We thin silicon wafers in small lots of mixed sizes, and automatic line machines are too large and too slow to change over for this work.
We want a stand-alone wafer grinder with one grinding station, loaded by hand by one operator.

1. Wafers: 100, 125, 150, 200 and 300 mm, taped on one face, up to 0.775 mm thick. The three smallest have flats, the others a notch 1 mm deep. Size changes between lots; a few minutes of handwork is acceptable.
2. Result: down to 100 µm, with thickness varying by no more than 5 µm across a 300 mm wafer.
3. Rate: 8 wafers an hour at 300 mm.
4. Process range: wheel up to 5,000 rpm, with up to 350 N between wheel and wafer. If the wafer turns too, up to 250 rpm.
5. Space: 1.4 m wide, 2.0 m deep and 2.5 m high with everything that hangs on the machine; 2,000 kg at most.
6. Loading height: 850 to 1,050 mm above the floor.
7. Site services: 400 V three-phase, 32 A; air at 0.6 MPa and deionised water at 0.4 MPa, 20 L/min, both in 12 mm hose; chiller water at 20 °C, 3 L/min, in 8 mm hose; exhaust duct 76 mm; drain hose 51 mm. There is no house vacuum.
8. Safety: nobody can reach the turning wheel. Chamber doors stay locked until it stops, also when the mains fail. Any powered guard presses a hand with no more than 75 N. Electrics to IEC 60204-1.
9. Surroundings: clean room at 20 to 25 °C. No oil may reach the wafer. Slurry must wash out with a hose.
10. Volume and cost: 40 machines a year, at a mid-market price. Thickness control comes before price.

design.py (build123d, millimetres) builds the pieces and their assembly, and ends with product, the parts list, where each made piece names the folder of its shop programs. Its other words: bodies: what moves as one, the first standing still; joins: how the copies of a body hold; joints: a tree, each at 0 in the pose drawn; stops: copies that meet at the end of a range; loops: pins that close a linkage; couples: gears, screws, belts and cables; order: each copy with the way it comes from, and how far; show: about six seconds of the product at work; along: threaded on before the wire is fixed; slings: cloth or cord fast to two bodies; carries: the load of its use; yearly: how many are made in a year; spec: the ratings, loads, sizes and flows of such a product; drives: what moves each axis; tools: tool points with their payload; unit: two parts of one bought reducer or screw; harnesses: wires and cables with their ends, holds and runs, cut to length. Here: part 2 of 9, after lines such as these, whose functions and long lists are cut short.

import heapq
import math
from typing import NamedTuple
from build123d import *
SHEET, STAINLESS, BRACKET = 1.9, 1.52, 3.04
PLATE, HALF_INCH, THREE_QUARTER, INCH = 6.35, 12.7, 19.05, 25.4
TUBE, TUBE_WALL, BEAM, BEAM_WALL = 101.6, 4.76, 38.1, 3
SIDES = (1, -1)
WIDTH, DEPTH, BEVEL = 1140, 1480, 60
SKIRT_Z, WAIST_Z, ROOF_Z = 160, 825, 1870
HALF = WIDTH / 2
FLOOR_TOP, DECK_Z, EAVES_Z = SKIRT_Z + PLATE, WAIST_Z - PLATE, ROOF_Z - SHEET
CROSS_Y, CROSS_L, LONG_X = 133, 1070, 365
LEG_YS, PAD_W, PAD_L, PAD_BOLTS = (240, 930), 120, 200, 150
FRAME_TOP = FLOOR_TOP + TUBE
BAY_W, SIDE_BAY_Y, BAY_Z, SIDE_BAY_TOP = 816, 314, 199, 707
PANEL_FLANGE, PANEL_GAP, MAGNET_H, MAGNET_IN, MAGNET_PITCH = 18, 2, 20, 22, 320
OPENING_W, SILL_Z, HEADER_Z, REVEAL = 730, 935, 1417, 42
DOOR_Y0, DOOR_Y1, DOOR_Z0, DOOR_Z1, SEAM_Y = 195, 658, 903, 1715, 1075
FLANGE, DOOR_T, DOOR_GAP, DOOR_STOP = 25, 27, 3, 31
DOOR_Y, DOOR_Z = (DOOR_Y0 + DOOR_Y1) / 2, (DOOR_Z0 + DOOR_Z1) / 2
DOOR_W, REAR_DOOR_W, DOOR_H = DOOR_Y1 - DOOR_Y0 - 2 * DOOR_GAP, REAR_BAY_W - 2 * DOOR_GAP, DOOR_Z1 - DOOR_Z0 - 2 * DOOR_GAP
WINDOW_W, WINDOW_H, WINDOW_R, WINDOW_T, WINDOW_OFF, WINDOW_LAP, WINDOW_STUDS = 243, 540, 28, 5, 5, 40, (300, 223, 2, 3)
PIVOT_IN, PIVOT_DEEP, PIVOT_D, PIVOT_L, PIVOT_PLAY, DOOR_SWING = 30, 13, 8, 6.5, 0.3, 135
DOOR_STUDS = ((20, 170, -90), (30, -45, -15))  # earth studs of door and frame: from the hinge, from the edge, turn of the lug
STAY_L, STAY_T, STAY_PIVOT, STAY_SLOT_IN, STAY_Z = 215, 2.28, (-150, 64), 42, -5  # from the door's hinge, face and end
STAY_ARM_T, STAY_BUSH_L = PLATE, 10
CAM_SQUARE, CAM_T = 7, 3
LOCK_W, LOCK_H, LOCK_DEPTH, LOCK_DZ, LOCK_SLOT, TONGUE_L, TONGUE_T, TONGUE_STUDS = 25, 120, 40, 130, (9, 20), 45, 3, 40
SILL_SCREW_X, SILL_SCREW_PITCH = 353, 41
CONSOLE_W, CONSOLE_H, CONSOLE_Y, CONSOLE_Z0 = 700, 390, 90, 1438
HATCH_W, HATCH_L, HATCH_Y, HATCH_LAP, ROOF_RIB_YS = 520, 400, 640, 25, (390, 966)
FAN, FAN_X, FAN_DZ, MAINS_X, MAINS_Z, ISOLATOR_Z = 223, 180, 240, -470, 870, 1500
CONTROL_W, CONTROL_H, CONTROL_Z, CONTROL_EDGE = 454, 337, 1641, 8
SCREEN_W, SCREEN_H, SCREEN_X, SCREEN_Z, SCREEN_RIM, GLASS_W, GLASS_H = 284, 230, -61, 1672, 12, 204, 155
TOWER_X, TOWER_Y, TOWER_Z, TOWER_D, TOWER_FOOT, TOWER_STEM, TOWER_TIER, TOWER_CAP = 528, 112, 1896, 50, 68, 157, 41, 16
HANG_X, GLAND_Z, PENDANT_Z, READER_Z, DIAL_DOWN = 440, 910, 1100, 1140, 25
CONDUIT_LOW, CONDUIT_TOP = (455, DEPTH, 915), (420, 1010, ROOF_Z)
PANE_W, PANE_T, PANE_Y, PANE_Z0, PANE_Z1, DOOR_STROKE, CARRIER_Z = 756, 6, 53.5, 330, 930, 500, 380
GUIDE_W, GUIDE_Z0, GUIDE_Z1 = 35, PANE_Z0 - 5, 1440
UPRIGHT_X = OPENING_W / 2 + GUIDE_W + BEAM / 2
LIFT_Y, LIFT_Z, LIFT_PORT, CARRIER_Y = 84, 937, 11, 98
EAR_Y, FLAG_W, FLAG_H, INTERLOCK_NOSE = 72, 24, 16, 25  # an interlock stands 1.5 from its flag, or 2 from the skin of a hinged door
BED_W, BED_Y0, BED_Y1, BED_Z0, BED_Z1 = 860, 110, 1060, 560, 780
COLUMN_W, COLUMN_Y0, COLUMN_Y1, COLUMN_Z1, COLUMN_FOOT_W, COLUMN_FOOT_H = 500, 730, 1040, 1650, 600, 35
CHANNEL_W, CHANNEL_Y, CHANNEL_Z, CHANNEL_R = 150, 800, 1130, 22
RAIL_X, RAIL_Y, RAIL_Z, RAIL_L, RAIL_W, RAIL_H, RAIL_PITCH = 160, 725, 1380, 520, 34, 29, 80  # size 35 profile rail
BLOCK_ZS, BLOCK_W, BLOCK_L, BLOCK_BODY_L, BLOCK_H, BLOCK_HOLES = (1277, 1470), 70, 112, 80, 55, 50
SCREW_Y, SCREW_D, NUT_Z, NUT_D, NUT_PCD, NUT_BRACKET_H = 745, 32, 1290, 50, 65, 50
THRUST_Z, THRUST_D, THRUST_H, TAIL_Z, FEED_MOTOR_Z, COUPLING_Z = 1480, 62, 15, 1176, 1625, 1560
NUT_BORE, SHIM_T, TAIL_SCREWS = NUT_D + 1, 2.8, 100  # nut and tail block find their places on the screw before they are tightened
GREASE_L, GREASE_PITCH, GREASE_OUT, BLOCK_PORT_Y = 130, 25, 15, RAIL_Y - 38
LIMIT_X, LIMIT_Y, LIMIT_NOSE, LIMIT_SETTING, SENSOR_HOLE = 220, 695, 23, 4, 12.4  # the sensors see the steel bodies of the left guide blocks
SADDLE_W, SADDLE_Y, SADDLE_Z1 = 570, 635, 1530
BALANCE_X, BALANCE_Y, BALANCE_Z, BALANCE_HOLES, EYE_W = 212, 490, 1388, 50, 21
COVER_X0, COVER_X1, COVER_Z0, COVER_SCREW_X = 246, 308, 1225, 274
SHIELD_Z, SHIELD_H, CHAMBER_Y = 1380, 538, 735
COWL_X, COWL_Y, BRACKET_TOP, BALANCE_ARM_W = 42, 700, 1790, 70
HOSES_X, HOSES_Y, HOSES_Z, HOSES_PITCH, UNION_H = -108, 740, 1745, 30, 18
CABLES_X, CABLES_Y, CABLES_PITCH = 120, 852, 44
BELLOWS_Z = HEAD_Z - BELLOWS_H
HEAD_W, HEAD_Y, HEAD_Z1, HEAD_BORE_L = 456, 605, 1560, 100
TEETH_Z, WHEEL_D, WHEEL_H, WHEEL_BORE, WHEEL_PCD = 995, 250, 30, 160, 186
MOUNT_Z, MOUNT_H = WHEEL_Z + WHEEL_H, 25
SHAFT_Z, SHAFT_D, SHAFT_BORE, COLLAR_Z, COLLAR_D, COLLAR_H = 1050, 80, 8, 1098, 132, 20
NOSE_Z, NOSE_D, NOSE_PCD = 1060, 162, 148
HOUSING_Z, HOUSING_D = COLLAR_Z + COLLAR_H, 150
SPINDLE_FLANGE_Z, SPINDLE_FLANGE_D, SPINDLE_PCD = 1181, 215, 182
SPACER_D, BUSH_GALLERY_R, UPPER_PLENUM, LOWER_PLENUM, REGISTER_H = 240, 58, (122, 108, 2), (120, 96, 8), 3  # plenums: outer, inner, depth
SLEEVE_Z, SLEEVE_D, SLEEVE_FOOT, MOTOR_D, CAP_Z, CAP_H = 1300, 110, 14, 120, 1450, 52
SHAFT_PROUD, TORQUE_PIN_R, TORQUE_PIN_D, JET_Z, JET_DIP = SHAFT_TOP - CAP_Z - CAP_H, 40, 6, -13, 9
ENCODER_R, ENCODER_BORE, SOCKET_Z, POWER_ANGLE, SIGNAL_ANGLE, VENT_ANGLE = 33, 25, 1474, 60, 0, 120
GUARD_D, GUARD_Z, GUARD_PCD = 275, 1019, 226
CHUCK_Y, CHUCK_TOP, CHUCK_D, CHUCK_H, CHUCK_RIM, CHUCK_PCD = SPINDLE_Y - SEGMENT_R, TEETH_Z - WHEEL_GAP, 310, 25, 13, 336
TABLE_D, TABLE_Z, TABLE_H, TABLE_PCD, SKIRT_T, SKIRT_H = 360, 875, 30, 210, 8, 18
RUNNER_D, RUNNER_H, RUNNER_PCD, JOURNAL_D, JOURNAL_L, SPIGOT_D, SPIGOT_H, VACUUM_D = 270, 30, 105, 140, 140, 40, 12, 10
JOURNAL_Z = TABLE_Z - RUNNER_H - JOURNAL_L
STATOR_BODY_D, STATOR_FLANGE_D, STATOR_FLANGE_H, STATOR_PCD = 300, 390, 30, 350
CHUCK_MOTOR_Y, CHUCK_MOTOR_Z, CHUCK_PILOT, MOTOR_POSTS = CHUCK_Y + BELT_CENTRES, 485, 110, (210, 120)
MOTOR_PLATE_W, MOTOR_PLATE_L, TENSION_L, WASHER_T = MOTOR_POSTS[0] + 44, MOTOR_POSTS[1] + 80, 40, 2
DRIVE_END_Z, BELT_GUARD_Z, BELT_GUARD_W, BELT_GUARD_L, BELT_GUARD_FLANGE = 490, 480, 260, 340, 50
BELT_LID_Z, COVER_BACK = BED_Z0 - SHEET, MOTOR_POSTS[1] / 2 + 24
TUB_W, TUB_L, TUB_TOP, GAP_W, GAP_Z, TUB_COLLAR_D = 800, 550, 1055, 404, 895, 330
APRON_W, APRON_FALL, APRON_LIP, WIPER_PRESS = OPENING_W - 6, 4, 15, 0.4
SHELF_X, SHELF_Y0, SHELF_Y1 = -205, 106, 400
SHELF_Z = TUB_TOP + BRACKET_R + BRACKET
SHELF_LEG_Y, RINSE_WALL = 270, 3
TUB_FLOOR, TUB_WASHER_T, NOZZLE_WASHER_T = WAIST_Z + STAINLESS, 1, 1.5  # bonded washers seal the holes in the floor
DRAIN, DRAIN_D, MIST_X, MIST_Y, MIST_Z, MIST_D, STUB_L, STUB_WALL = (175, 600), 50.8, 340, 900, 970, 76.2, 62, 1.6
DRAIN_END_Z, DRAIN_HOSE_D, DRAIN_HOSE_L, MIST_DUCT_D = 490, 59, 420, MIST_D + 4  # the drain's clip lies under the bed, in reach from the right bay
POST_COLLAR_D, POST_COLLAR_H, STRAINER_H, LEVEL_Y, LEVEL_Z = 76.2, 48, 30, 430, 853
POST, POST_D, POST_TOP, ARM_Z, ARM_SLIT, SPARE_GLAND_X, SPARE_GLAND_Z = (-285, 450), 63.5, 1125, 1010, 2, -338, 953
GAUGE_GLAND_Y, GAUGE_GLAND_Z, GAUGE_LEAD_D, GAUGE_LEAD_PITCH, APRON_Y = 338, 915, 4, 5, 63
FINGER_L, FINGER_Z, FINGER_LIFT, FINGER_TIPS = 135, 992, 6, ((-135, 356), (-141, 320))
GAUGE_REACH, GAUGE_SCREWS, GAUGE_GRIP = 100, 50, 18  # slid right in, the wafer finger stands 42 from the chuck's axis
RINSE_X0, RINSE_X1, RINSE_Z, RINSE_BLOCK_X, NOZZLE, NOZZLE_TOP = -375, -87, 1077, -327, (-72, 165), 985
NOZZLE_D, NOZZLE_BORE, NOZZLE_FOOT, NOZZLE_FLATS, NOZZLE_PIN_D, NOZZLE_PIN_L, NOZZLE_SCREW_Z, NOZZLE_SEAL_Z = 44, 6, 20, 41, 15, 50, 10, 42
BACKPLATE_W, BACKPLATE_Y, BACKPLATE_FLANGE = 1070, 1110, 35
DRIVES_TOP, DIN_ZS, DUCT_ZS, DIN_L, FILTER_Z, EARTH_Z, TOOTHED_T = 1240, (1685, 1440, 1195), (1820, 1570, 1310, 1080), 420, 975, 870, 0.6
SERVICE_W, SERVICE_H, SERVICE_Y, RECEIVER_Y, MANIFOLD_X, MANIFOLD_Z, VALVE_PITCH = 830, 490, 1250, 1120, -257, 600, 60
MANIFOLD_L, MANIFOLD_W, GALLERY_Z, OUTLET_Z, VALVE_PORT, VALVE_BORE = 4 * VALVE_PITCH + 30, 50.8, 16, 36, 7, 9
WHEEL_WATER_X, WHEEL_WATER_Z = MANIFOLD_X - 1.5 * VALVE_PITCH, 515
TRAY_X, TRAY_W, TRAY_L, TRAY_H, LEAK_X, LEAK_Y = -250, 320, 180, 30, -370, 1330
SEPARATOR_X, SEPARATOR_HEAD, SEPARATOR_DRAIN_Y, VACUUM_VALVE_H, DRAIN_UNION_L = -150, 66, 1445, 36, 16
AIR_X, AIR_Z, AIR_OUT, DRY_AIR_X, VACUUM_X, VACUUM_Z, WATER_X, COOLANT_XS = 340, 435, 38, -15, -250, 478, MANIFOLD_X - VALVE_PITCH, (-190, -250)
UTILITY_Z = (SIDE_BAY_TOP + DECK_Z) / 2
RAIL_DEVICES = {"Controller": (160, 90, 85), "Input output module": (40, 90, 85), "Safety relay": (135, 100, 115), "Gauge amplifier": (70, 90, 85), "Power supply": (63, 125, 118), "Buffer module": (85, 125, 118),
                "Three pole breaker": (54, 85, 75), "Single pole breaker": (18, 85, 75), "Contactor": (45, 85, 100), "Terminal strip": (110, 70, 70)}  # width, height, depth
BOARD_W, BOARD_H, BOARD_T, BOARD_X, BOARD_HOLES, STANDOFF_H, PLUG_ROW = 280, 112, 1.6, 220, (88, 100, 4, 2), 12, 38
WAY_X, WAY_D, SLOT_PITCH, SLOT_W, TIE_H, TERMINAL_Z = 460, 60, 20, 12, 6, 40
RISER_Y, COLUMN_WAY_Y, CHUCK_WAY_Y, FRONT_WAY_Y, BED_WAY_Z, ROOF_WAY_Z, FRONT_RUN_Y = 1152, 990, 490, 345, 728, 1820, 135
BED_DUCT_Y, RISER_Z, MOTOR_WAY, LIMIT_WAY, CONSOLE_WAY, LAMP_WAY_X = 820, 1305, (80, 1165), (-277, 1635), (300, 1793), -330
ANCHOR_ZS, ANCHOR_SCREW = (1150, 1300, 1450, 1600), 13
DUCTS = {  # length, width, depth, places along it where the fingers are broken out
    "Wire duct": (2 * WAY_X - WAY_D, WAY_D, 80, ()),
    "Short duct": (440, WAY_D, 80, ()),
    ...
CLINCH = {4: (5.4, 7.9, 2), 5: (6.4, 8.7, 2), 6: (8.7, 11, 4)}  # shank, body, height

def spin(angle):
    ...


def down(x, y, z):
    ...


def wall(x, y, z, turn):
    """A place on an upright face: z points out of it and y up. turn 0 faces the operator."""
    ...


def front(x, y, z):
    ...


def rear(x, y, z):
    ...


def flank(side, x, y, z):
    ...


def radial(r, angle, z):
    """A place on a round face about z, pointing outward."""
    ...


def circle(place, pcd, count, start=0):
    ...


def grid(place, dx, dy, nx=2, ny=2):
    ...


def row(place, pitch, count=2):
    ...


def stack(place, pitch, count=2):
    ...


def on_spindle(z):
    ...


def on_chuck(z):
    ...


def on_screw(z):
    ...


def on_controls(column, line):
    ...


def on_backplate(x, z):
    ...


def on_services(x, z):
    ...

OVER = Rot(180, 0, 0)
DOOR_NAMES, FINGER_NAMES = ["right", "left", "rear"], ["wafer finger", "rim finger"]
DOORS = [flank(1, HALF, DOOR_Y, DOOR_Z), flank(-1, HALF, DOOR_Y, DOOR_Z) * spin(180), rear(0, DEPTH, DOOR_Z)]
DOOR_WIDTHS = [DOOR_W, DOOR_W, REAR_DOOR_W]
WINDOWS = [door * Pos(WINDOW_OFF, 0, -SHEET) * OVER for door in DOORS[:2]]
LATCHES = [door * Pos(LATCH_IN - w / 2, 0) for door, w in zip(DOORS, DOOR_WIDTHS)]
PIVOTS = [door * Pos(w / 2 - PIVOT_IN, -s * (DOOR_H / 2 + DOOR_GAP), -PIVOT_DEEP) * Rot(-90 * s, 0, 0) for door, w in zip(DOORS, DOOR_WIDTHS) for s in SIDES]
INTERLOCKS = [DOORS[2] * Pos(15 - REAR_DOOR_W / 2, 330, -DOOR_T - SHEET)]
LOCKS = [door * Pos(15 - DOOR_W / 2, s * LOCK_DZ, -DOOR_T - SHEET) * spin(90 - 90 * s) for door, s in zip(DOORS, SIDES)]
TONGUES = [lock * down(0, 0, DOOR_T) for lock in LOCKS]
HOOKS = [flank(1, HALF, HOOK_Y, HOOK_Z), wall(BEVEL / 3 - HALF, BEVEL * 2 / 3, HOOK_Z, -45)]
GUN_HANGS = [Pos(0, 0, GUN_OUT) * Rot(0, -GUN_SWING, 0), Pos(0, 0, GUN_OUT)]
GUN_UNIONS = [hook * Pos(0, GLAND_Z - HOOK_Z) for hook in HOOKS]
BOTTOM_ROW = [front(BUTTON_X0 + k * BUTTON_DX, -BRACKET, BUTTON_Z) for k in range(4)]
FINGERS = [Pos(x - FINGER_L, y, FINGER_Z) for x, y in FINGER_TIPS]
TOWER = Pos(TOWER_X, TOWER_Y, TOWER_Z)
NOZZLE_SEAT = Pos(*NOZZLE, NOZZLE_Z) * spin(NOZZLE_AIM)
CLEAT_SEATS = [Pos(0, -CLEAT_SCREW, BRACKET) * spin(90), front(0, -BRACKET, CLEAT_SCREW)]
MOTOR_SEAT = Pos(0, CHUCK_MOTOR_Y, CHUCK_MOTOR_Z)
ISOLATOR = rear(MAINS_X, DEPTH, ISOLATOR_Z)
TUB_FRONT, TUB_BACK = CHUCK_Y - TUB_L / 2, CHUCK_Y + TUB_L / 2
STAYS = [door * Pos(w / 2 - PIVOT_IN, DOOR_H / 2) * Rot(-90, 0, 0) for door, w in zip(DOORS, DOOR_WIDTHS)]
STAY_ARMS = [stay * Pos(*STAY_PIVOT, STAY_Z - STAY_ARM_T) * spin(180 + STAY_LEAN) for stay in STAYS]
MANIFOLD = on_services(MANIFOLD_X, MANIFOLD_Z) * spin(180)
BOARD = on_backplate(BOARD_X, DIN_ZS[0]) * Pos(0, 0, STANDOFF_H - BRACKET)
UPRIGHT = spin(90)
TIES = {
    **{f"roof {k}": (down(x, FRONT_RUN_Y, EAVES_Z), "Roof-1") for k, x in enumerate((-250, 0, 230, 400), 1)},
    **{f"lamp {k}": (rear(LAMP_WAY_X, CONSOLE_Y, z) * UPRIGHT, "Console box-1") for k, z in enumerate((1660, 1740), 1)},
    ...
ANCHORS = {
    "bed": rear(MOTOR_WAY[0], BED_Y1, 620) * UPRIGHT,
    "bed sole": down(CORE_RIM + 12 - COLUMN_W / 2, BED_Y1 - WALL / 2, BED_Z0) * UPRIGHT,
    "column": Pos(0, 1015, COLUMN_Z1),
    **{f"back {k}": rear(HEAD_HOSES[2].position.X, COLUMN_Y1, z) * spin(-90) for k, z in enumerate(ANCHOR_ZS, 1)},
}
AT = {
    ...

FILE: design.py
    "Tension screw": row(MOTOR_SEAT * rear(0, MOTOR_POSTS[1] / 2 + 5 + TENSION_L, HALF_INCH / 2), MOTOR_POSTS[0]),
    "Tension nut": row(MOTOR_SEAT * rear(0, MOTOR_PLATE_L / 2, HALF_INCH / 2), MOTOR_POSTS[0]),
    "Chuck motor": [MOTOR_SEAT * OVER],
    "Chuck motor shaft": [MOTOR_SEAT * OVER],
    "Belt guard": [on_chuck(BELT_GUARD_Z)],
    "Belt guard end": [front(0, CHUCK_Y - BELT_GUARD_L / 2, BELT_GUARD_Z)],
    "Belt guard lid": [on_chuck(BELT_LID_Z)],
    "Pulley cover": [MOTOR_SEAT * Pos(0, 0, HALF_INCH + 1)],
    "Chuck union": [on_chuck(BELT_GUARD_Z) * OVER],
    "Chuck union rotor": [on_chuck(BELT_GUARD_Z) * OVER],
    "Torque pin": [on_chuck(BELT_GUARD_Z) * down(TORQUE_PIN_R, 0, 0)],
    # Chamber
    "Tub": [on_chuck(WAIST_Z) * OVER],
    "Tub front": [front(0, TUB_FRONT + STAINLESS, WAIST_Z)],
    "Tub back": [rear(0, TUB_BACK - STAINLESS, WAIST_Z)],
    "Tub collar": [on_chuck(WAIST_Z)],
    "Post collar": [Pos(*POST, WAIST_Z)],
    "Tub washer": grid(on_chuck(TUB_FLOOR), TUB_W - 80, TUB_L - 80),
    "Drain stub": [down(*DRAIN, TUB_FLOOR)],
    "Drain hose": [down(*DRAIN, DRAIN_END_Z + 50)],
    "Drain clip": [Pos(*DRAIN, DRAIN_END_Z + 20)],
    "Drain strainer": [Pos(*DRAIN, TUB_FLOOR)],
    "Level switch": [flank(1, TUB_W / 2, LEVEL_Y, LEVEL_Z)],
    "Mist stub": [rear(MIST_X, TUB_BACK - STAINLESS, MIST_Z), Pos(MIST_X, MIST_Y, ROOF_Z - STUB_L / 2)],
    "Mist duct": [Pos(MIST_X, MIST_Y, MIST_Z)],
    "Duct clip": [rear(MIST_X, TUB_BACK + 35, MIST_Z), Pos(MIST_X, MIST_Y, ROOF_Z - 24)],
    "Right chamber wall": [Pos(COLUMN_W / 2, CHAMBER_Y, WAIST_Z)],
    "Left chamber wall": [Pos(-COLUMN_W / 2, CHAMBER_Y, WAIST_Z)],
    "Gauge post": [Pos(*POST, BED_Z1)],
    "Post seal": [Pos(*POST, WAIST_Z + POST_COLLAR_H - 3)],
    "Drip cap": [Pos(*POST, POST_TOP)],
    "Gauge arm": [Pos(*POST, ARM_Z)],
    "Gauge head": FINGERS,
    "Gauge finger": FINGERS,
    "Gauge gland": [flank(-1, TUB_W / 2, GAUGE_GLAND_Y, GAUGE_GLAND_Z)],
    "Spare gland": [front(SPARE_GLAND_X, TUB_FRONT, SPARE_GLAND_Z)],
    "Door apron": [Pos(0, TUB_FRONT, GAP_Z)],
    "Apron cheek": [wall(s * (APRON_W + STAINLESS) / 2, TUB_FRONT, GAP_Z, 90) for s in SIDES],
    "Door wiper": [Pos(0, APRON_Y, GAP_Z + APRON_LIP)],
    "Gauge shelf": [Pos(-TUB_W / 2, SHELF_Y1, SHELF_Z)],
    "Shelf leg": [Pos(RINSE_BLOCK_X, SHELF_LEG_Y, TUB_FLOOR)],
    "Pipe block": [Pos(RINSE_BLOCK_X, CHUCK_Y, SHELF_Z)],
    "Pipe set screw": [Pos(RINSE_BLOCK_X, CHUCK_Y, RINSE_Z + HALF_INCH / 2 + 8)],
    "Rinse pipe": [wall(RINSE_X0, CHUCK_Y, RINSE_Z, 90)],
    "Rinse union": [wall(RINSE_X0, CHUCK_Y, RINSE_Z, -90)],
    "Rinse nozzle": [Pos(RINSE_X1, CHUCK_Y, RINSE_Z)],
    "Nozzle washer": [Pos(*NOZZLE, TUB_FLOOR)],
    "Chuck nozzle": [NOZZLE_SEAT],
    "Nozzle stem": [Pos(*NOZZLE, TUB_FLOOR + NOZZLE_WASHER_T)],
    "Nozzle set screw": [NOZZLE_SEAT * radial(NOZZLE_PIN_D / 2 + 15, -90, NOZZLE_SCREW_Z)],
    "Nozzle fitting": [down(*NOZZLE, TUB_FLOOR + NOZZLE_WASHER_T - 18)],
    "Nozzle O-ring": [NOZZLE_SEAT * Pos(0, 0, NOZZLE_SEAL_Z)],
    # Front door
    "Door guide": [Pos(OPENING_W / 2, PANE_Y, GUIDE_Z0), Pos(-OPENING_W / 2, PANE_Y, GUIDE_Z0) * spin(180)],
    "Door pane": [front(0, PANE_Y + PANE_T / 2, PANE_Z0)],
    "Door top seal": [Pos(0, PANE_Y, PANE_Z1)],
    "Door carrier": [Pos(0, PANE_Y + PANE_T / 2, CARRIER_Z)],
    "Door flag": row(front(0, EAR_Y, CARRIER_Z), 2 * UPRIGHT_X),
    "Upright cleat": row(Pos(0, PANE_Y - THREE_QUARTER / 2, WAIST_Z), 2 * UPRIGHT_X),
    "Lift bracket": row(Pos(0, LIFT_Y, LIFT_Z - HALF_INCH), 2 * UPRIGHT_X),
    "Lift cylinder": row(Pos(0, LIFT_Y, LIFT_Z), 2 * UPRIGHT_X),
    "Lift cylinder nut": row(down(0, LIFT_Y, LIFT_Z - HALF_INCH), 2 * UPRIGHT_X),
    "Lift rod": row(Pos(0, LIFT_Y, CARRIER_Z - 10), 2 * UPRIGHT_X),
    "Lift rod nut": [*row(Pos(0, LIFT_Y, CARRIER_Z + BRACKET), 2 * UPRIGHT_X), *row(down(0, LIFT_Y, CARRIER_Z), 2 * UPRIGHT_X)],
    # Hood
    "Left front post": [Pos(-HALF, 0, WAIST_Z)],
    "Right front post": [Pos(HALF, 0, WAIST_Z)],
    "Left rear post": [Pos(-HALF, DEPTH, WAIST_Z)],
    "Right rear post": [Pos(HALF, DEPTH, WAIST_Z)],
    "Header": [front(0, 0, (HEADER_Z + EAVES_Z) / 2)],
    "Console box": [rear(0, CONSOLE_Y, CONSOLE_Z0 + CONSOLE_H / 2)],
    "Front sill": [front(0, 0, (WAIST_Z + SILL_Z) / 2)],
    "Sill cleat": row(rear(0, SHEET, (WAIST_Z + SILL_Z) / 2), 2 * SILL_SCREW_X),
    "Side lintel": [flank(s, HALF, DOOR_Y, (DOOR_Z1 + EAVES_Z) / 2) for s in SIDES],
    "Side sill": [flank(s, HALF, DOOR_Y, (WAIST_Z + DOOR_Z0) / 2) for s in SIDES],
    "Hood side": [flank(s, HALF, (DOOR_Y1 + SEAM_Y) / 2, (WAIST_Z + EAVES_Z) / 2) for s in SIDES],
    "Rear lintel": [rear(0, DEPTH, (DOOR_Z1 + EAVES_Z) / 2)],
    "Rear sill": [rear(0, DEPTH, (WAIST_Z + DOOR_Z0) / 2)],
    "Roof": [Pos(0, DEPTH / 2, EAVES_Z)],
    "Roof rib": [down(0, y, EAVES_Z - PANEL_FLANGE) for y in ROOF_RIB_YS],
    "Hatch frame": [Pos(0, HATCH_Y, ROOF_Z)],
    "Roof hatch": [Pos(0, HATCH_Y, ROOF_Z + PLATE)],
    "Side door": DOORS[:2],
    "Rear door": DOORS[2:],
    "Window": WINDOWS,
    "Window frame": [place * Pos(0, 0, WINDOW_T) for place in WINDOWS],
    "Window stud": [stud for place in WINDOWS for stud in grid(place, *WINDOW_STUDS)],
    "Window nut": [stud * Pos(0, 0, WINDOW_T + SHEET) for place in WINDOWS for stud in grid(place, *WINDOW_STUDS)],
    "Pivot bush": PIVOTS,
    "Side door seal": DOORS[:2],
    "Rear door seal": DOORS[2:],
    "Stay lug": [stay * Pos(*STAY_PIVOT, STAY_Z + DOOR_GAP) for stay in STAYS],
    "Stay arm": STAY_ARMS,
    "Stay track": [stay * Pos(0, SHEET, STAY_Z - STAY_ARM_T - DOOR_GAP) for stay in STAYS],
    "Stay bush": [arm * down(0, 0, STAY_ARM_T + DOOR_GAP) for arm in STAY_ARMS],
    "Stay slider": [arm * down(STAY_L, 0, 0) for arm in STAY_ARMS],
    "Latch body": LATCHES,
    "Latch handle": LATCHES,
    "Latch cam": [p * down(0, 0, -DOOR_T - SHEET) for p in LATCHES],
    "Guard lock": LOCKS,
    "Lock tongue": TONGUES,
    "Tongue stud": [stud for place in TONGUES for stud in stack(place, TONGUE_STUDS)],
    "Tongue nut": [nut for place in TONGUES for nut in stack(place * Pos(0, 0, TONGUE_T), TONGUE_STUDS)],
    "Latch nut": [p * down(0, 0, -SHEET) for p in LATCHES],
    "Door sensor": [*INTERLOCKS, *row(rear(0, PANE_Y - THREE_QUARTER / 2, CARRIER_Z + DOOR_STROKE), 2 * UPRIGHT_X)],
    "Door sensor nut": [p * Pos(0, 0, SHEET) for p in INTERLOCKS],
    "Filter fan": [DOORS[2] * Pos(FAN_X, -FAN_DZ)],
    "Outlet filter": [DOORS[2] * Pos(-FAN_X, FAN_DZ)],
    "Chamber lamp": [rear(0, CONSOLE_Y, CONSOLE_Z0 + 60)],
    # Controls
    "Control plate": [front(0, 0, CONTROL_Z)],
    "Touch panel": [front(SCREEN_X, -BRACKET, SCREEN_Z)],
    "Touch glass": [front(SCREEN_X, -BRACKET, SCREEN_Z)],
    "Button body": [*BOTTOM_ROW, on_controls(0, 0), on_controls(0, 1)],
    "Green button": [*BOTTOM_ROW[::2], on_controls(0, 0), on_controls(0, 1)],
    "Red button": BOTTOM_ROW[1::2],
    "Mode selector": [on_controls(0, 2)],
    "Square button body": [on_controls(0, 3), on_controls(1, 3)],
    "Power on button": [on_controls(0, 3)],
    "Power off button": [on_controls(1, 3)],
    "Start button guard": [on_controls(1, 2)],
    "Start button": [on_controls(1, 2)],
    "Data socket": [on_controls(1, 1)],
    "Stop button body": [on_controls(1, 0)],
    "Stop button": [on_controls(1, 0)],
    "Isolator": [ISOLATOR],
    "Isolator shaft": [ISOLATOR],
    "Isolator handle": [ISOLATOR],
    # Accessories
    "Tower bracket": [TOWER],
    "Tower base": [TOWER],
    "Tower pole": [TOWER],
    "Tower body": [TOWER * Pos(0, 0, TOWER_STEM)],
    "Green tier": [TOWER * Pos(0, 0, TOWER_STEM)],
    "Amber tier": [TOWER * Pos(0, 0, TOWER_STEM + TOWER_TIER)],
    "Red tier": [TOWER * Pos(0, 0, TOWER_STEM + 2 * TOWER_TIER)],
    "Tower cap": [TOWER * Pos(0, 0, TOWER_STEM + 3 * TOWER_TIER)],
    "Pendant holder": [front(HANG_X, 0, PENDANT_Z)],
    "Pendant": [front(HANG_X, -BRACKET, PENDANT_Z)],
    "Pendant magnet": stack(front(HANG_X, -BRACKET, PENDANT_Z), 70),
    "Pendant dial": [front(HANG_X, -BRACKET, PENDANT_Z - DIAL_DOWN)],
    "Pendant cord": [front(HANG_X, 0, GLAND_Z)],
    "Reader cradle": [front(-HANG_X, 0, READER_Z)],
    "Barcode reader": [front(-HANG_X, 0, READER_Z)],
    "Reader cord": [front(-HANG_X, 0, GLAND_Z)],
    "Gun hook": HOOKS,
    "Spray gun": [hook * hang for hook, hang in zip(HOOKS, GUN_HANGS)],
    "Air hose": HOOKS[:1],
    "Water hose": HOOKS[1:],
    "Cord gland": [front(s * HANG_X, 0, GLAND_Z) for s in SIDES],
    "Air gun union": GUN_UNIONS[:1],
    "Water gun union": GUN_UNIONS[1:],
    "Conduit gland": [rear(*CONDUIT_LOW), Pos(*CONDUIT_TOP)],
    "Mains gland": [rear(MAINS_X, DEPTH, MAINS_Z)],
    "Earth gland": [rear(MAINS_X + 45, DEPTH, MAINS_Z)],
    "Conduit": [Pos(*CONDUIT_LOW)],
    # Electrical cabinet
    "Backplate": [on_backplate(0, (WAIST_Z + EAVES_Z) / 2)],
    "Spindle inverter": [on_backplate(340, DRIVES_TOP - 130)],
    "Servo drive": [on_backplate(x, DRIVES_TOP - 85) for x in (180, MOTOR_WAY[0])],
    "Mains filter": [on_backplate(-270, FILTER_Z) * UPRIGHT],
    "Braking resistor": [on_backplate(280, EARTH_Z) * UPRIGHT],
    "Earth bar": [on_backplate(-240, EARTH_Z) * UPRIGHT],
    "Device rail": [*(on_backplate(-DIN_L / 2, z) for z in DIN_ZS), on_backplate(DIN_L / 2, DIN_ZS[1])],
    "Terminal strip": row(on_backplate(-220, DIN_ZS[0]), 120, 3),
    "Power supply": [on_backplate(-380, DIN_ZS[1])],
    "Buffer module": [on_backplate(360, DIN_ZS[1])],
    "Single pole breaker": row(on_backplate(-280, DIN_ZS[1]), 20, 3),
    "Safety relay": [on_backplate(-150, DIN_ZS[1])],
    "Gauge amplifier": [on_backplate(-40, DIN_ZS[1])],
    "Controller": [on_backplate(100, DIN_ZS[1])],
    "Input output module": row(on_backplate(240, DIN_ZS[1]), 40, 3),
    "Three pole breaker": [on_backplate(x, DIN_ZS[2]) for x in (-380, -320, -100, -40)],  # main, power supply, inverter, servos
    "Contactor": [on_backplate(x, DIN_ZS[2]) for x in (-240, -180)],
    "Interface board": [BOARD],
    "Board standoff": grid(BOARD * Pos(0, 0, -STANDOFF_H), *BOARD_HOLES),
    # Ducts, grommets, tie mounts and earth studs
    "Wire duct": [on_backplate(0, z) for z in DUCT_ZS[:3]],
    "Short duct": [on_backplate(-210, DUCT_ZS[3])],
    "Riser duct": [on_backplate(s * WAY_X, RISER_Z) * UPRIGHT for s in SIDES],
    "Service duct": [on_services(0, BED_WAY_Z)],
    "Bed duct": [flank(s, BED_W / 2, BED_DUCT_Y, BED_WAY_Z) for s in SIDES],
    "Column duct": [flank(-1, COLUMN_W / 2, COLUMN_WAY_Y, 1290) * UPRIGHT],
    "Roof duct": [down(-WAY_X, 640, EAVES_Z - PANEL_FLANGE) * UPRIGHT],
    "Deck grommet": [*(Pos(s * WAY_X, y, WAIST_Z) for s in SIDES for y in (FRONT_WAY_Y, RISER_Y)), Pos(-WAY_X, COLUMN_WAY_Y, WAIST_Z), Pos(*MOTOR_WAY, WAIST_Z)],
    "Plate grommet": [on_backplate(-WAY_X, ROOF_WAY_Z), on_services(DRY_AIR_X, AIR_Z), on_services(VACUUM_X, VACUUM_Z), on_services(WHEEL_WATER_X, WHEEL_WATER_Z)],
    "Console grommet": [rear(s * CONSOLE_WAY[0], CONSOLE_Y, CONSOLE_WAY[1]) for s in SIDES],
    "Wall grommet": [front(LIMIT_WAY[0], CHAMBER_Y, LIMIT_WAY[1]), *row(front(0, HOSES_Y - STAINLESS, 1700), 2 * BALANCE_X)],
    "Roof grommet": [down(TOWER_X, TOWER_Y, EAVES_Z)],
    "Tie mount": [place for place, _ in TIES.values()],
    "Tie anchor": list(ANCHORS.values()),
    "Earth stud": [*(door * down(w / 2 - PIVOT_IN - dx, dy - DOOR_H / 2, -SHEET) * spin(turn) for door, w in zip(DOORS, DOOR_WIDTHS) for dx, dy, turn in DOOR_STUDS),
                   wall(SHEET - HALF, 1240, 900, 90), wall(SHEET - HALF, 1280, 780, 90)],  # each door and its frame, the hood, the cabinet
    # Air, vacuum and water
    "Service plate": [on_services(0, FRAME_TOP + SERVICE_H / 2)],
    "Air receiver": [Pos(0, RECEIVER_Y, FLOOR_TOP)],
    "Filter regulator": [on_services(240, AIR_Z - 25)],
    "Air dryer": [on_services(85, AIR_Z + 88)],
    "Valve island": [on_services(280, 600)],
    "Vacuum ejector": [on_services(10, 330)],
    "Pressure switch": [on_services(x, 600) for x in (20, -40)],
    "Water separator": [on_services(SEPARATOR_X, VACUUM_Z - SEPARATOR_HEAD)],
    "Vacuum valve": [on_services(SEPARATOR_X, VACUUM_Z) * Pos(0, 0, 100)],
    "Inlet valve": [rear(WATER_X, DEPTH - SHEET, UTILITY_Z)],
    "Water manifold": [MANIFOLD],
    "Water valve": row(MANIFOLD * Pos(0, 0, MANIFOLD_W), VALVE_PITCH, 4),
    "Outlet fitting": [*row(MANIFOLD * front(VALVE_PORT, -MANIFOLD_W / 2, OUTLET_Z), VALVE_PITCH, 4)[1:], MANIFOLD * rear(VALVE_PITCH, MANIFOLD_W / 2, GALLERY_Z)],  # rinse, nozzle, flush, gun
    "Inlet fitting": [MANIFOLD * rear(-VALVE_PITCH, MANIFOLD_W / 2, GALLERY_Z)],
    "Wheel water fitting": [MANIFOLD * rear(WHEEL_WATER_X - MANIFOLD_X + VALVE_PORT, MANIFOLD_W / 2, OUTLET_Z)],
    "Manifold plug": [MANIFOLD * flank(s, MANIFOLD_L / 2, 0, GALLERY_Z) for s in SIDES],
    "Flow switch": [on_services(x, 430) for x in (WATER_X, -380)],
    "Drip tray": [down(TRAY_X, SERVICE_Y + TRAY_L / 2, FRAME_TOP)],
    "Tray end": [Pos(TRAY_X, 0) * flank(s, TRAY_W / 2, SERVICE_Y + TRAY_L / 2, FRAME_TOP) for s in SIDES],
    "Leak sensor": [Pos(LEAK_X, LEAK_Y, FRAME_TOP + STAINLESS)],
}
CONTROLS = ["Button body", "Mode selector", "Square button body", "Start button guard", "Data socket", "Stop button body"]
AT["Control nut"] = [p * down(0, 0, -BRACKET) for name in CONTROLS for p in AT[name]]
AT["Union nut"] = [p * down(0, 0, -SHEET) for p in AT["Bulkhead union"] + AT["Coolant union"]]
AT["Drain union nut"] = [AT["Drain union"][0] * down(0, 0, -PLATE)]
AT["Inlet valve nut"] = [AT["Inlet valve"][0] * Pos(0, 0, SHEET)]
AT.update({f"{union} nut": [p * down(0, 0, -BRACKET) for p in AT[union]] for union in ("Head union", "Head water union")})
AT["Gauge gland nut"] = [p * down(0, 0, -STAINLESS) for p in AT["Gauge gland"] + AT["Spare gland"] + AT["Level switch"]]
AT["Earth washer"] = [p * Pos(0, 0, 2) for p in AT["Earth stud"]]  # on the ring terminal
AT["Earth nut"] = [p * Pos(0, 0, TOOTHED_T) for p in AT["Earth washer"]]
AT.update({f"{duct} lid": [half for place in AT[duct] for half in row(place, length / 2)] for duct, (length, *_) in DUCTS.items()})
AT["Cord gland nut"] = [p * down(0, 0, -SHEET) for p in AT["Cord gland"] + GUN_UNIONS + AT["Earth gland"]]
AT["Large gland nut"] = [p * down(0, 0, -SHEET) for p in AT["Conduit gland"] + AT["Mains gland"]]


# ---------------------------------------------------------------- screwed joints

class Screwed(NamedTuple):
    """A set of like screws. Each seat lies under a head with z pointing out; grip is what they clamp, sunk the depth of the counterbore, host the sheet that holds a clinch nut."""

    d: int
    length: int
    seats: list
    through: list
    into: list
    grip: float
    sunk: float = 0
    button: bool = False
    clinch: str = ""
    host: float = SHEET
    coat: str = ""

    @property
    def article(self):
        return f"{self.coat} {'button' if self.button else 'cap'} screw".strip().capitalize() + f" M{self.d}x{self.length}"


def on_each(name, seats):
    return [place * seat for place in AT[name] for seat in seats]


def duct_seats(*ducts):
    return [seat for duct in ducts for seat in on_each(duct, row(Pos(0, 0, 2), DUCTS[duct][0] / 2 - 40))]


PANEL_DUCTS, LOWER_PANELS = ["Wire duct", "Short duct", "Riser duct"], ["Front panel", "Rear panel", "Louvred panel"]

# Distance between the two fixing screws of the units on backplate and service plate
DRIVE_FEET = {"Spindle inverter": 280, "Servo drive": 190, "Mains filter": 200, "Braking resistor": 220, "Earth bar": 240}
SERVICE_FEET = {"Filter regulator": 250, "Air dryer": 240, "Valve island": 126, "Vacuum ejector": 64, "Pressure switch": 76, "Water separator": 196, "Flow switch": 100}
UNIT_FOOT = 3

# Screws and set screws in the head, in both spindles, in the belt drive and in the doors are set with thread-locking compound; plugs and elbows with thread sealant.
SCREWED = {
    "Magnet screw": Screwed(5, 8, on_each("Panel magnet", [down(0, 0, -SHEET)]), ["Cabinet post"], ["Panel magnet"], SHEET, button=True),
    # From under the floor plate, so that a panel comes off only with a key
    "Panel screw": Screwed(4, 45, [p for name in LOWER_PANELS for face in AT[name] for p in row(face * front(0, SKIRT_Z - face.position.Z, -11), 400)], ["Floor plate", "End rail", "Side rail"], LOWER_PANELS,
                           BAY_Z - SKIRT_Z, clinch="Panel nut"),
    "Bed bolt": Screwed(16, 50, on_each("Leg pad", stack(OVER, PAD_BOLTS)), ["Leg pad"], ["Bed"], THREE_QUARTER),
    "Deck screw": Screwed(8, 16, [p for u, v in ((90, 60), (50, 270)) for p in grid(Pos(0, DEPTH / 2, WAIST_Z), WIDTH - 2 * u, DEPTH - 2 * v)], ["Deck"], ["Post cap"], PLATE),
    "Column bolt": Screwed(16, 60, grid(Pos(0, (COLUMN_Y0 + COLUMN_Y1) / 2, BED_Z1 + COLUMN_FOOT_H - 2), (COLUMN_W + COLUMN_FOOT_W) / 2, 80, 2, 4), ["Column"], ["Bed"], COLUMN_FOOT_H - 2, 2),
    "Rail screw": Screwed(8, 30, on_each("Guide rail", stack(Pos(0, 0, 17), RAIL_PITCH, 7)), ["Guide rail"], ["Column"], 17, 12),
    "Block screw": Screwed(8, 35, on_each("Guide block", grid(Pos(0, 0, BLOCK_H + 25), BLOCK_HOLES, BLOCK_HOLES)), ["Saddle"], ["Guide block"], 25, 10),
    "Ball nut screw": Screwed(8, 25, circle(on_screw(NUT_Z - 12) * OVER, NUT_PCD, 6), ["Ball nut"], ["Nut bracket"], 12),
    "Nut bracket screw": Screwed(10, 40, grid(front(0, SADDLE_Y + 11, NUT_Z + NUT_BRACKET_H / 2), 60, 26), ["Saddle"], ["Nut bracket"], 24, 11),
    "Retainer screw": Screwed(6, 25, circle(on_screw(THRUST_Z - 12) * OVER, 76, 4, 45), ["Bearing retainer"], ["Feed housing"], 12),
    "Feed housing screw": Screwed(10, 80, grid(front(0, CHANNEL_Y - 60, (THRUST_Z + FEED_MOTOR_Z) / 2), 106, 84), ["Feed housing"], ["Column"], 60, 40),
    "Tail block screw": Screwed(8, 40, row(front(0, CHANNEL_Y - 25, TAIL_Z + 3), TAIL_SCREWS), ["Tail block"], ["Column"], 25),
    "Feed motor screw": Screwed(6, 20, circle(on_screw(FEED_MOTOR_Z + 8), 90, 4, 45), ["Feed motor"], ["Feed housing"], 8),
    "Stop block screw": Screwed(8, 40, on_each("Stop block", stack(Pos(0, 0, 26), 22)), ["Stop block"], ["Column"], 26, 12),
    "Stop dog screw": Screwed(8, 40, on_each("Stop dog", stack(Pos(0, 0, 26), 22)), ["Stop dog"], ["Saddle"], 26, 12),
    "Grease block screw": Screwed(5, 30, on_each("Grease block", row(Pos(0, 0, INCH - 6), 4 * GREASE_PITCH)), ["Grease block"], ["Saddle"], INCH - 6, 6),
    "Limit bracket screw": Screwed(5, 12, stack(front(-LIMIT_X - 17, COLUMN_Y0 - BRACKET, 1360), 300), ["Limit bracket"], ["Column"], BRACKET),
    "Balance arm bolt": Screwed(16, 50, grid(Pos(0, COLUMN_Y0 + 85, COLUMN_Z1 + INCH), 2 * BALANCE_X, 70), ["Balance arm"], ["Column"], INCH),
    "Balance cylinder screw": Screwed(8, 35, on_each("Balance arm", grid(OVER, BALANCE_HOLES, BALANCE_HOLES)), ["Balance arm"], ["Balance cylinder"], INCH),
    "Hose bracket screw": Screwed(6, 16, row(Pos(HOSES_X - 15, HOSES_Y + 30, COLUMN_Z1 + BRACKET), 50), ["Hose bracket"], ["Column"], BRACKET),
    "Cable bracket screw": Screwed(6, 16, row(Pos(CABLES_X, CABLES_Y - 30, COLUMN_Z1 + BRACKET), 60), ["Cable bracket"], ["Column"], BRACKET),

    "Bellows bracket screw": Screwed(6, 12, row(front(0, COLUMN_Y0 - STAINLESS, BELLOWS_Z - 22), 200, 3), ["Bellows bracket"], ["Column"], STAINLESS),
    "Way hood screw": Screwed(5, 10, row(Pos(0, RAIL_Y + 7, COLUMN_Z1 + STAINLESS), 240), ["Way hood"], ["Column"], STAINLESS, button=True),
    "Motor wall screw": Screwed(5, 8, row(front(HOSES_X, HOSES_Y - STAINLESS, BRACKET_TOP - 12), 80), ["Motor wall"], ["Hose bracket"], STAINLESS, button=True, clinch="Motor wall nut", host=BRACKET),
    "Cable wall screw": Screwed(5, 8, row(rear(CABLES_X, CABLES_Y + STAINLESS, BRACKET_TOP - 12), 56), ["Cable wall"], ["Cable bracket"], STAINLESS, button=True, clinch="Cable wall nut", host=BRACKET),
    "Way cover screw": Screwed(5, 10, grid(front(0, SADDLE_Y - STAINLESS, (COVER_Z0 + SADDLE_Z1) / 2), 2 * COVER_SCREW_X, 288), ["Right way cover", "Left way cover"], ["Saddle"], STAINLESS, button=True),
    "Way cover bolt": Screwed(10, 16, row(front(0, SADDLE_Y - STAINLESS, 1321), 2 * COVER_SCREW_X), ["Right way cover", "Left way cover"], ["Saddle"], STAINLESS, button=True, coat="black"),
    "Shield screw": Screwed(5, 8, grid(front(0, CHAMBER_Y - STAINLESS, SHIELD_Z), 2 * COVER_X1 + 28, 400), ["Way shield"], ["Left chamber wall", "Right chamber wall"], STAINLESS, button=True, clinch="Shield nut", host=STAINLESS),
    "Head screw": Screwed(12, 40, [p for z in (1274, 1346, 1460, 1505) for p in row(front(0, HEAD_Y + 12, z), 2 * BALANCE_X)], ["Head bracket"], ["Saddle"], 18, 12, coat="black"),
    "Spindle screw": Screwed(10, 45, circle(on_spindle(SPINDLE_FLANGE_Z + 11) * OVER, SPINDLE_PCD, 6, 30), ["Spindle housing"], ["Head bracket"], 25, 11),
    "Nose screw": Screwed(6, 60, circle(on_spindle(NOSE_Z + 10) * OVER, NOSE_PCD, 6, 30), ["Nose cap", "Thrust spacer"], ["Spindle housing"], 48, 10),
    "Wheel flange screw": Screwed(8, 30, circle(on_spindle(SHAFT_Z - 16) * OVER, 58, 6, 30), ["Wheel flange"], ["Spindle shaft"], 16, 10),
    "Wheel screw": Screwed(6, 20, circle(on_spindle(MOUNT_Z - 9) * OVER, WHEEL_PCD, 6), ["Wheel body"], ["Wheel flange"], 9, 7),
    "Sleeve screw": Screwed(6, 20, circle(on_spindle(SLEEVE_Z + 7), 134, 6, 30), ["Motor sleeve"], ["Spindle housing"], 7, 7),
    "Motor cap screw": Screwed(4, 40, circle(on_spindle(CAP_Z + 35), 100, 6, 30), ["Motor cap"], ["Motor sleeve"], 35 - REGISTER_H, CAP_H - 35),
    "Encoder screw": Screwed(4, 12, row(on_spindle(CAP_Z + CAP_H - 5) * Pos(0, -ENCODER_R), 16), ["Motor cap"], ["Encoder head"], 7, 5),
    "Wheel union screw": Screwed(5, 12, circle(on_spindle(CAP_Z + CAP_H + 6), 62, 3), ["Wheel union"], ["Motor cap"], 6),
    "Guard screw": Screwed(5, 12, circle(on_spindle(HOUSING_Z + STAINLESS), GUARD_PCD, 6, 30), ["Guard lid"], ["Thrust spacer"], STAINLESS),
    "Table housing bolt": Screwed(12, 40, circle(on_chuck(BED_Z1 + 17), STATOR_PCD, 8, 22.5), ["Table housing"], ["Bed"], 17, 13),
    "Upper runner screw": Screwed(10, 35, on_each("Upper runner", circle(Pos(0, 0, 19), RUNNER_PCD, 6)), ["Upper runner"], ["Table journal"], 19, 11),
    "Lower runner screw": Screwed(10, 35, on_each("Lower runner", circle(Pos(0, 0, 19), RUNNER_PCD, 6)), ["Lower runner"], ["Table journal"], 19, 11),
    "Drive shaft screw": Screwed(6, 25, circle(on_chuck(JOURNAL_Z - RUNNER_H - 14) * OVER, 70, 6, 30), ["Drive shaft"], ["Lower runner"], 14),
    "Table screw": Screwed(8, 35, circle(on_chuck(TABLE_Z + 21), TABLE_PCD, 4, 45), ["Table"], ["Upper runner"], 21, 9),
    "Chuck screw": Screwed(6, 25, circle(on_chuck(TABLE_Z + TABLE_H + CHUCK_RIM), CHUCK_PCD, 8, 22.5), ["Chuck body"], ["Table"], CHUCK_RIM),
    "Chuck motor screw": Screwed(8, 25, on_each("Chuck motor", circle(Pos(0, 0, 12), 145, 4, 45)), ["Chuck motor"], ["Motor plate"], 12),
    "Motor plate bolt": Screwed(10, 100, on_each("Motor plate washer", [Pos(0, 0, WASHER_T)]), ["Motor plate", "Belt guard lid"], ["Bed"], BED_Z0 - CHUCK_MOTOR_Z + WASHER_T),
    "Belt guard screw": Screwed(6, 16, grid(on_chuck(BELT_LID_Z - BRACKET) * OVER, 326, 100), ["Belt guard", "Belt guard lid"], ["Bed"], BRACKET + SHEET),
    "Pulley cover screw": Screwed(5, 12, [p for s in SIDES for p in stack(flank(s, BELT_GUARD_W / 2, CHUCK_Y + BELT_GUARD_L / 2 - 15, 523), 26)], ["Belt guard"], ["Pulley cover"], BRACKET,
                                  clinch="Pulley cover nut", host=BRACKET),
    "Tub screw": Screwed(6, 10, on_each("Tub washer", [Pos(0, 0, TUB_WASHER_T)]), ["Tub"], ["Deck"], STAINLESS + TUB_WASHER_T, button=True),
    "Chamber wall screw": Screwed(6, 12, [p for s in SIDES for p in stack(flank(s, COLUMN_W / 2 + STAINLESS, CHAMBER_Y + 26, 1250), 350, 3)], ["Right chamber wall", "Left chamber wall"], ["Column"], STAINLESS),
    "Arm clamp screw": Screwed(8, 35, on_each("Gauge arm", [flank(1, 18, 52, INCH / 2)]), ["Gauge arm"], ["Gauge arm"], 19),
    **{name: Screwed(5, 25, row(head * Pos(-GAUGE_SCREWS, 0, ARM_Z - FINGER_Z + GAUGE_GRIP), GAUGE_SCREWS), through, ["Gauge head"], GAUGE_GRIP, 8)
       for name, head, through in zip(("Gauge slide screw", "Gauge screw"), FINGERS, ([], ["Gauge arm"]))},
    "Shelf screw": Screwed(5, 8, row(flank(-1, TUB_W / 2 + BRACKET, (SHELF_Y0 + SHELF_Y1) / 2, TUB_TOP - 12), 110, 3), ["Gauge shelf"], ["Tub"], BRACKET, button=True, clinch="Shelf nut", host=STAINLESS),
    "Pipe block screw": Screwed(4, 40, on_each("Pipe block", stack(Pos(0, 0, 31), 24)), ["Pipe block"], ["Gauge shelf"], 31, clinch="Pipe block nut", host=BRACKET),
    "Door guide screw": Screwed(5, 50, [p for s in SIDES for p in stack(flank(s, UPRIGHT_X + BEAM / 2, PANE_Y, (GUIDE_Z0 + GUIDE_Z1) / 2), 320, 4)], ["Door upright"], ["Door guide"], BEAM),
    "Pane screw": Screwed(5, 10, row(front(0, PANE_Y - PANE_T / 2, PANE_Z0 + 28), 210, 4), ["Door pane"], ["Door carrier"], PANE_T, button=True),
    "Cleat screw": Screwed(8, 12, on_each("Upright cleat", CLEAT_SEATS), [], ["Deck", "Door upright"], BRACKET),
    "Lift bracket screw": Screwed(5, 25, on_each("Lift bracket", row(front(0, PANE_Y - THREE_QUARTER / 2 - LIFT_Y, HALF_INCH / 2), 24)), ["Door upright"], ["Lift bracket"], THREE_QUARTER),
    "Hood screw": Screwed(6, 16, [*(down(s * (HALF - 14), y + dy, DECK_Z) for y, pitch in ((DOOR_Y, 62), ((DOOR_Y1 + SEAM_Y) / 2, 130)) for s in SIDES for dy in (-pitch, pitch)), *row(down(0, DEPTH - 14, DECK_Z), 560)],
                          ["Deck"], ["Side sill", "Hood side", "Rear sill"], PLATE, clinch="Hood nut"),
    "Sill screw": Screwed(6, 10, on_each("Sill cleat", stack(down(0, 0, -SHEET), SILL_SCREW_PITCH)), ["Front sill"], ["Sill cleat"], SHEET, button=True, coat="painted"),
    "Hatch screw": Screwed(5, 10, on_each("Roof hatch", grid(Pos(0, 0, SHEET), (HATCH_W + HATCH_LAP) / 2, HATCH_L + HATCH_LAP, 3, 2)), ["Roof hatch"], ["Hatch frame"], SHEET, button=True),
    "Pivot screw": Screwed(5, 12, on_each("Pivot bush", [Pos(0, 0, PIVOT_L)]), [], ["Side sill", "Side lintel", "Rear sill", "Rear lintel"], PIVOT_L, button=True, clinch="Pivot nut"),
    "Stay screw": Screwed(5, 16, on_each("Stay bush", [Pos(0, 0, STAY_BUSH_L)]), [], ["Stay lug"], STAY_BUSH_L, button=True),
    "Slider screw": Screwed(5, 12, on_each("Stay slider", [Pos(0, 0, PIVOT_L)]), [], ["Stay arm"], PIVOT_L, button=True),
    "Cam screw": Screwed(5, 10, on_each("Latch cam", [Pos(0, 0, CAM_T)]), ["Latch cam"], ["Latch handle"], CAM_T, button=True),
    "Lock screw": Screwed(5, 12, on_each("Guard lock", stack(Pos(0, 0, SHEET), 80)), ["Right front post", "Left front post"], ["Guard lock"], SHEET, button=True),
    "Lamp screw": Screwed(4, 10, on_each("Chamber lamp", row(Pos(0, 0, 2), 520)), ["Chamber lamp"], ["Console box"], 2, button=True, clinch="Lamp nut"),
    "Control plate screw": Screwed(4, 8, grid(front(0, -BRACKET, CONTROL_Z), CONTROL_W / 2 - CONTROL_EDGE, CONTROL_H - 2 * CONTROL_EDGE, 3, 2), ["Control plate"], ["Header"], BRACKET, button=True, clinch="Control plate nut", coat="black"),
    "Touch panel screw": Screwed(4, 6, on_each("Touch panel", grid(down(0, 0, -BRACKET), SCREEN_W - 80, SCREEN_H - SCREEN_RIM)), ["Control plate"], ["Touch panel"], BRACKET, button=True),
    "Isolator screw": Screwed(4, 10, on_each("Isolator", grid(Pos(), 48, 48)), ["Left rear post"], ["Isolator"], SHEET, button=True),
    "Tower screw": Screwed(4, 8, grid(TOWER * Pos(0, 0, 4), 50, 40), ["Tower base"], ["Tower bracket"], 4, button=True, coat="black"),
    "Holder screw": Screwed(4, 8, on_each("Pendant holder", row(Pos(0, 80, BRACKET), 28)), ["Pendant holder"], ["Right front post"], BRACKET, button=True, clinch="Holder nut", coat="black"),
    "Cradle screw": Screwed(4, 10, on_each("Reader cradle", row(Pos(0, -13, 4), 60)), ["Reader cradle"], ["Left front post"], 4, button=True, clinch="Cradle nut", coat="black"),
    "Hook screw": Screwed(4, 10, on_each("Gun hook", row(Pos(0, 4, 4), 22)), ["Gun hook"], ["Right front post", "Left front post"], 4, button=True, clinch="Hook nut", coat="black"),
    "Backplate foot screw": Screwed(6, 16, row(down(0, BACKPLATE_Y - 22, DECK_Z), 260, 4), ["Deck"], ["Backplate"], PLATE, clinch="Backplate foot nut", host=BRACKET),
    "Backplate top screw": Screwed(6, 10, row(Pos(0, BACKPLATE_Y - 22, ROOF_Z), 300, 4), ["Roof"], ["Backplate"], SHEET, button=True, clinch="Backplate top nut", host=BRACKET),
    "Drive screw": Screwed(5, 8, [p for name, pitch in DRIVE_FEET.items() for p in on_each(name, stack(Pos(0, 0, UNIT_FOOT), pitch))], list(DRIVE_FEET), ["Backplate"], UNIT_FOOT),
    "Device rail screw": Screwed(5, 6, on_each("Device rail", row(Pos(0, 0, 1), DIN_L - 30)), ["Device rail"], ["Backplate"], 1, button=True),
    "Wire duct screw": Screwed(5, 6, duct_seats(*PANEL_DUCTS), PANEL_DUCTS, ["Backplate"], 2, button=True),
    "Service duct screw": Screwed(5, 6, duct_seats("Service duct"), ["Service duct"], ["Service plate"], 2, button=True),
    "Bed duct screw": Screwed(5, 10, duct_seats("Bed duct"), ["Bed duct"], ["Bed"], 2, button=True),
    "Column duct screw": Screwed(5, 10, duct_seats("Column duct"), ["Column duct"], ["Column"], 2, button=True),
    "Anchor screw": Screwed(5, 10, on_each("Tie anchor", [Pos(0, ANCHOR_SCREW, 2)]), ["Tie anchor"], ["Bed", "Column"], 2, button=True),
    "Roof duct screw": Screwed(5, 8, [down(-WAY_X, y, EAVES_Z - PANEL_FLANGE - 2) for y in ROOF_RIB_YS], ["Roof duct"], ["Roof rib"], 2, button=True, clinch="Roof duct nut"),
    "Board screw": Screwed(3, 6, grid(BOARD * Pos(0, 0, BOARD_T), *BOARD_HOLES), ["Interface board"], [], BOARD_T, button=True),
    "Service plate screw": Screwed(8, 12, [p for s in SIDES for p in row(Pos(s * LONG_X, SERVICE_Y - 22, FRAME_TOP + BRACKET), 50)], ["Service plate"], ["Long tube"], BRACKET),
    "Receiver screw": Screwed(8, 10, on_each("Air receiver", grid(Pos(0, 0, 4), 300, 190)), ["Air receiver"], ["Floor plate"], 4),
    "Service unit screw": Screwed(5, 8, [p for name, pitch in SERVICE_FEET.items() for p in on_each(name, stack(Pos(0, 0, UNIT_FOOT), pitch))], list(SERVICE_FEET), ["Service plate"], UNIT_FOOT),
    "Manifold screw": Screwed(5, 55, on_each("Water manifold", row(Pos(0, 17, MANIFOLD_W), 4 * VALVE_PITCH)), ["Water manifold"], ["Service plate"], MANIFOLD_W),
    "Tray screw": Screwed(5, 6, row(rear(TRAY_X, SERVICE_Y + STAINLESS, FRAME_TOP + 20), 120), ["Drip tray"], ["Service plate"], STAINLESS, button=True),
    "Water valve screw": Screwed(4, 20, on_each("Water valve", [Pos(s * 17, -s * 13, 12) for s in SIDES]), ["Water valve"], ["Water manifold"], 12),
    "Vacuum valve screw": Screwed(4, 45, on_each("Vacuum valve", row(Pos(0, -12, VACUUM_VALVE_H), 56)), ["Vacuum valve"], ["Water separator"], VACUUM_VALVE_H),
}
for screw_name, joint in SCREWED.items():
    AT[screw_name] = joint.seats
    if joint.clinch:
        AT[joint.clinch] = [seat * down(0, 0, -joint.grip - joint.host) for seat in joint.seats]

# Dowels: diameter, length, and the pieces that they locate
DOWELS = {"Column dowel": (12, 40, ["Bed", "Column"]), "Feed dowel": (8, 24, ["Column", "Feed housing", "Saddle", "Head bracket"]),
          "Nose dowel": (6, 40, ["Spindle housing", "Thrust spacer", "Nose cap"])}

# Screws, nuts and O-rings that serve in several places stand once in the parts list.
SCREWS = {joint.article: joint for joint in SCREWED.values()}
ARTICLES = {
    **{article: [use for use, joint in SCREWED.items() if joint.article == article] for article in SCREWS},
    **{f"Clinch nut M{d}": [joint.clinch for joint in SCREWED.values() if joint.clinch and joint.d == d] for d in CLINCH},
    "Lock nut M22": ["Union nut", "Lift cylinder nut", "Latch nut", "Control nut", "Head water union nut", "Drain union nut", "Inlet valve nut"],
    "Gland nut": ["Bracket gland nut", "Gauge gland nut", "Cord gland nut"],
    "Sensor nut": ["Limit sensor nut", "Door sensor nut"],
    "Shaft nut": ["Rotor nut", "Pulley nut"],
    "Nut M5": ["Window nut", "Earth nut"],
    "Door stud": ["Window stud", "Tongue stud"],
    "Set screw M5x8": ["Balancing screw", "Pipe set screw"],
    "Small O-ring": ["Gallery O-ring", "Needle O-ring", "Zone O-ring"],
    "Bore O-ring": ["Flange O-ring", "Centre O-ring", "Nozzle O-ring"],
}
COPIES = {piece: [f"{piece}-{k + 1}" for k in range(len(places))] for piece, places in AT.items()}
for article, uses in ARTICLES.items():
    AT[article], COPIES[article] = [], []
    for use in uses:
        COPIES[use] = [f"{article}-{len(AT[article]) + k + 1}" for k in range(len(AT[use]))]
        AT[article] += AT[use]
        COPIES[article] += COPIES[use]


# ---------------------------------------------------------------- terminals, sockets and hose ports

class Port(NamedTuple):
    """Where a line ends on a unit. The place lies on the unit's face with z pointing out; the mouth stands rise above it."""

    by: str
    place: Location
    size: float = 0
    poles: int = 1
    rise: float = 0


ROUND_SOCKETS = {"M8 3": 8, "M12 4": 12, "M17": 17, "M23": 23}
FLAT_SOCKETS = {"RJ45": (12, 6.9, 13), "USB-A": (13, 6, 12), "D-sub 9": (18, 9, 6), "D-sub 15": (26, 9, 6)}  # width, height, depth


def terminals(place, poles=1, pitch=5):
    return Port("ferrule", place, pitch, poles)


def header(place, poles, pitch=3.81):
    return Port(f"pluggable {pitch} {poles}", place, pitch, poles)


def socket(kind, place):
    return Port(kind, place, ROUND_SOCKETS.get(kind, 0), rise=12 * (kind in ROUND_SOCKETS))


def push_in(d, place):
    return Port("fitting", place, d, rise=10 + d / 2)


def upper(unit, x, z=TERMINAL_Z):
    return rear(x, RAIL_DEVICES[unit][1] / 2 if unit in RAIL_DEVICES else DRIVE_FEET[unit] / 2 - 10, z)


def lower(unit, x, z=TERMINAL_Z):
    return spin(180) * upper(unit, -x, z)


def drive_ports(unit):
    """Mains, the 24 V control supply with safe torque off, and the bus each loop through to the next drive."""
    return {"pe": terminals(upper(unit, 20, 32)), **{f"{name} {way}": port for way, z in (("in", 50), ("out", 68)) for name, port in (
        ("mains", terminals(upper(unit, 20, z), 3, 7)), ("control", header(upper(unit, 0, z), 4)), ("bus", socket("RJ45", upper(unit, -20, z))))}}


CONTACTS = Pos(0, 0, -48) * OVER
CORD_TAIL = down(0, 0, -11)
SCREEN_BACK = [*(down(x, -80, -40) for x in (-104, -50, 0, 40, 80)), *(down(110, y, -40) * UPRIGHT for y in (-60, -20, 10, 50, 80))]
ISLAND_OUTLETS = ["gun", "right up", "right down", "left up", "left down", "right balance", "left balance", *FINGER_NAMES]
PORTS = {
    "Isolator": {"line": terminals(front(0, -32, -32), 4, 13), "load": terminals(rear(-6.5, 32, -32), 3, 13), "pe": terminals(rear(19.5, 32, -55))},
    "Three pole breaker": {"line": terminals(upper("Three pole breaker", 0), 3, 18), "load": terminals(lower("Three pole breaker", 0), 3, 18)},
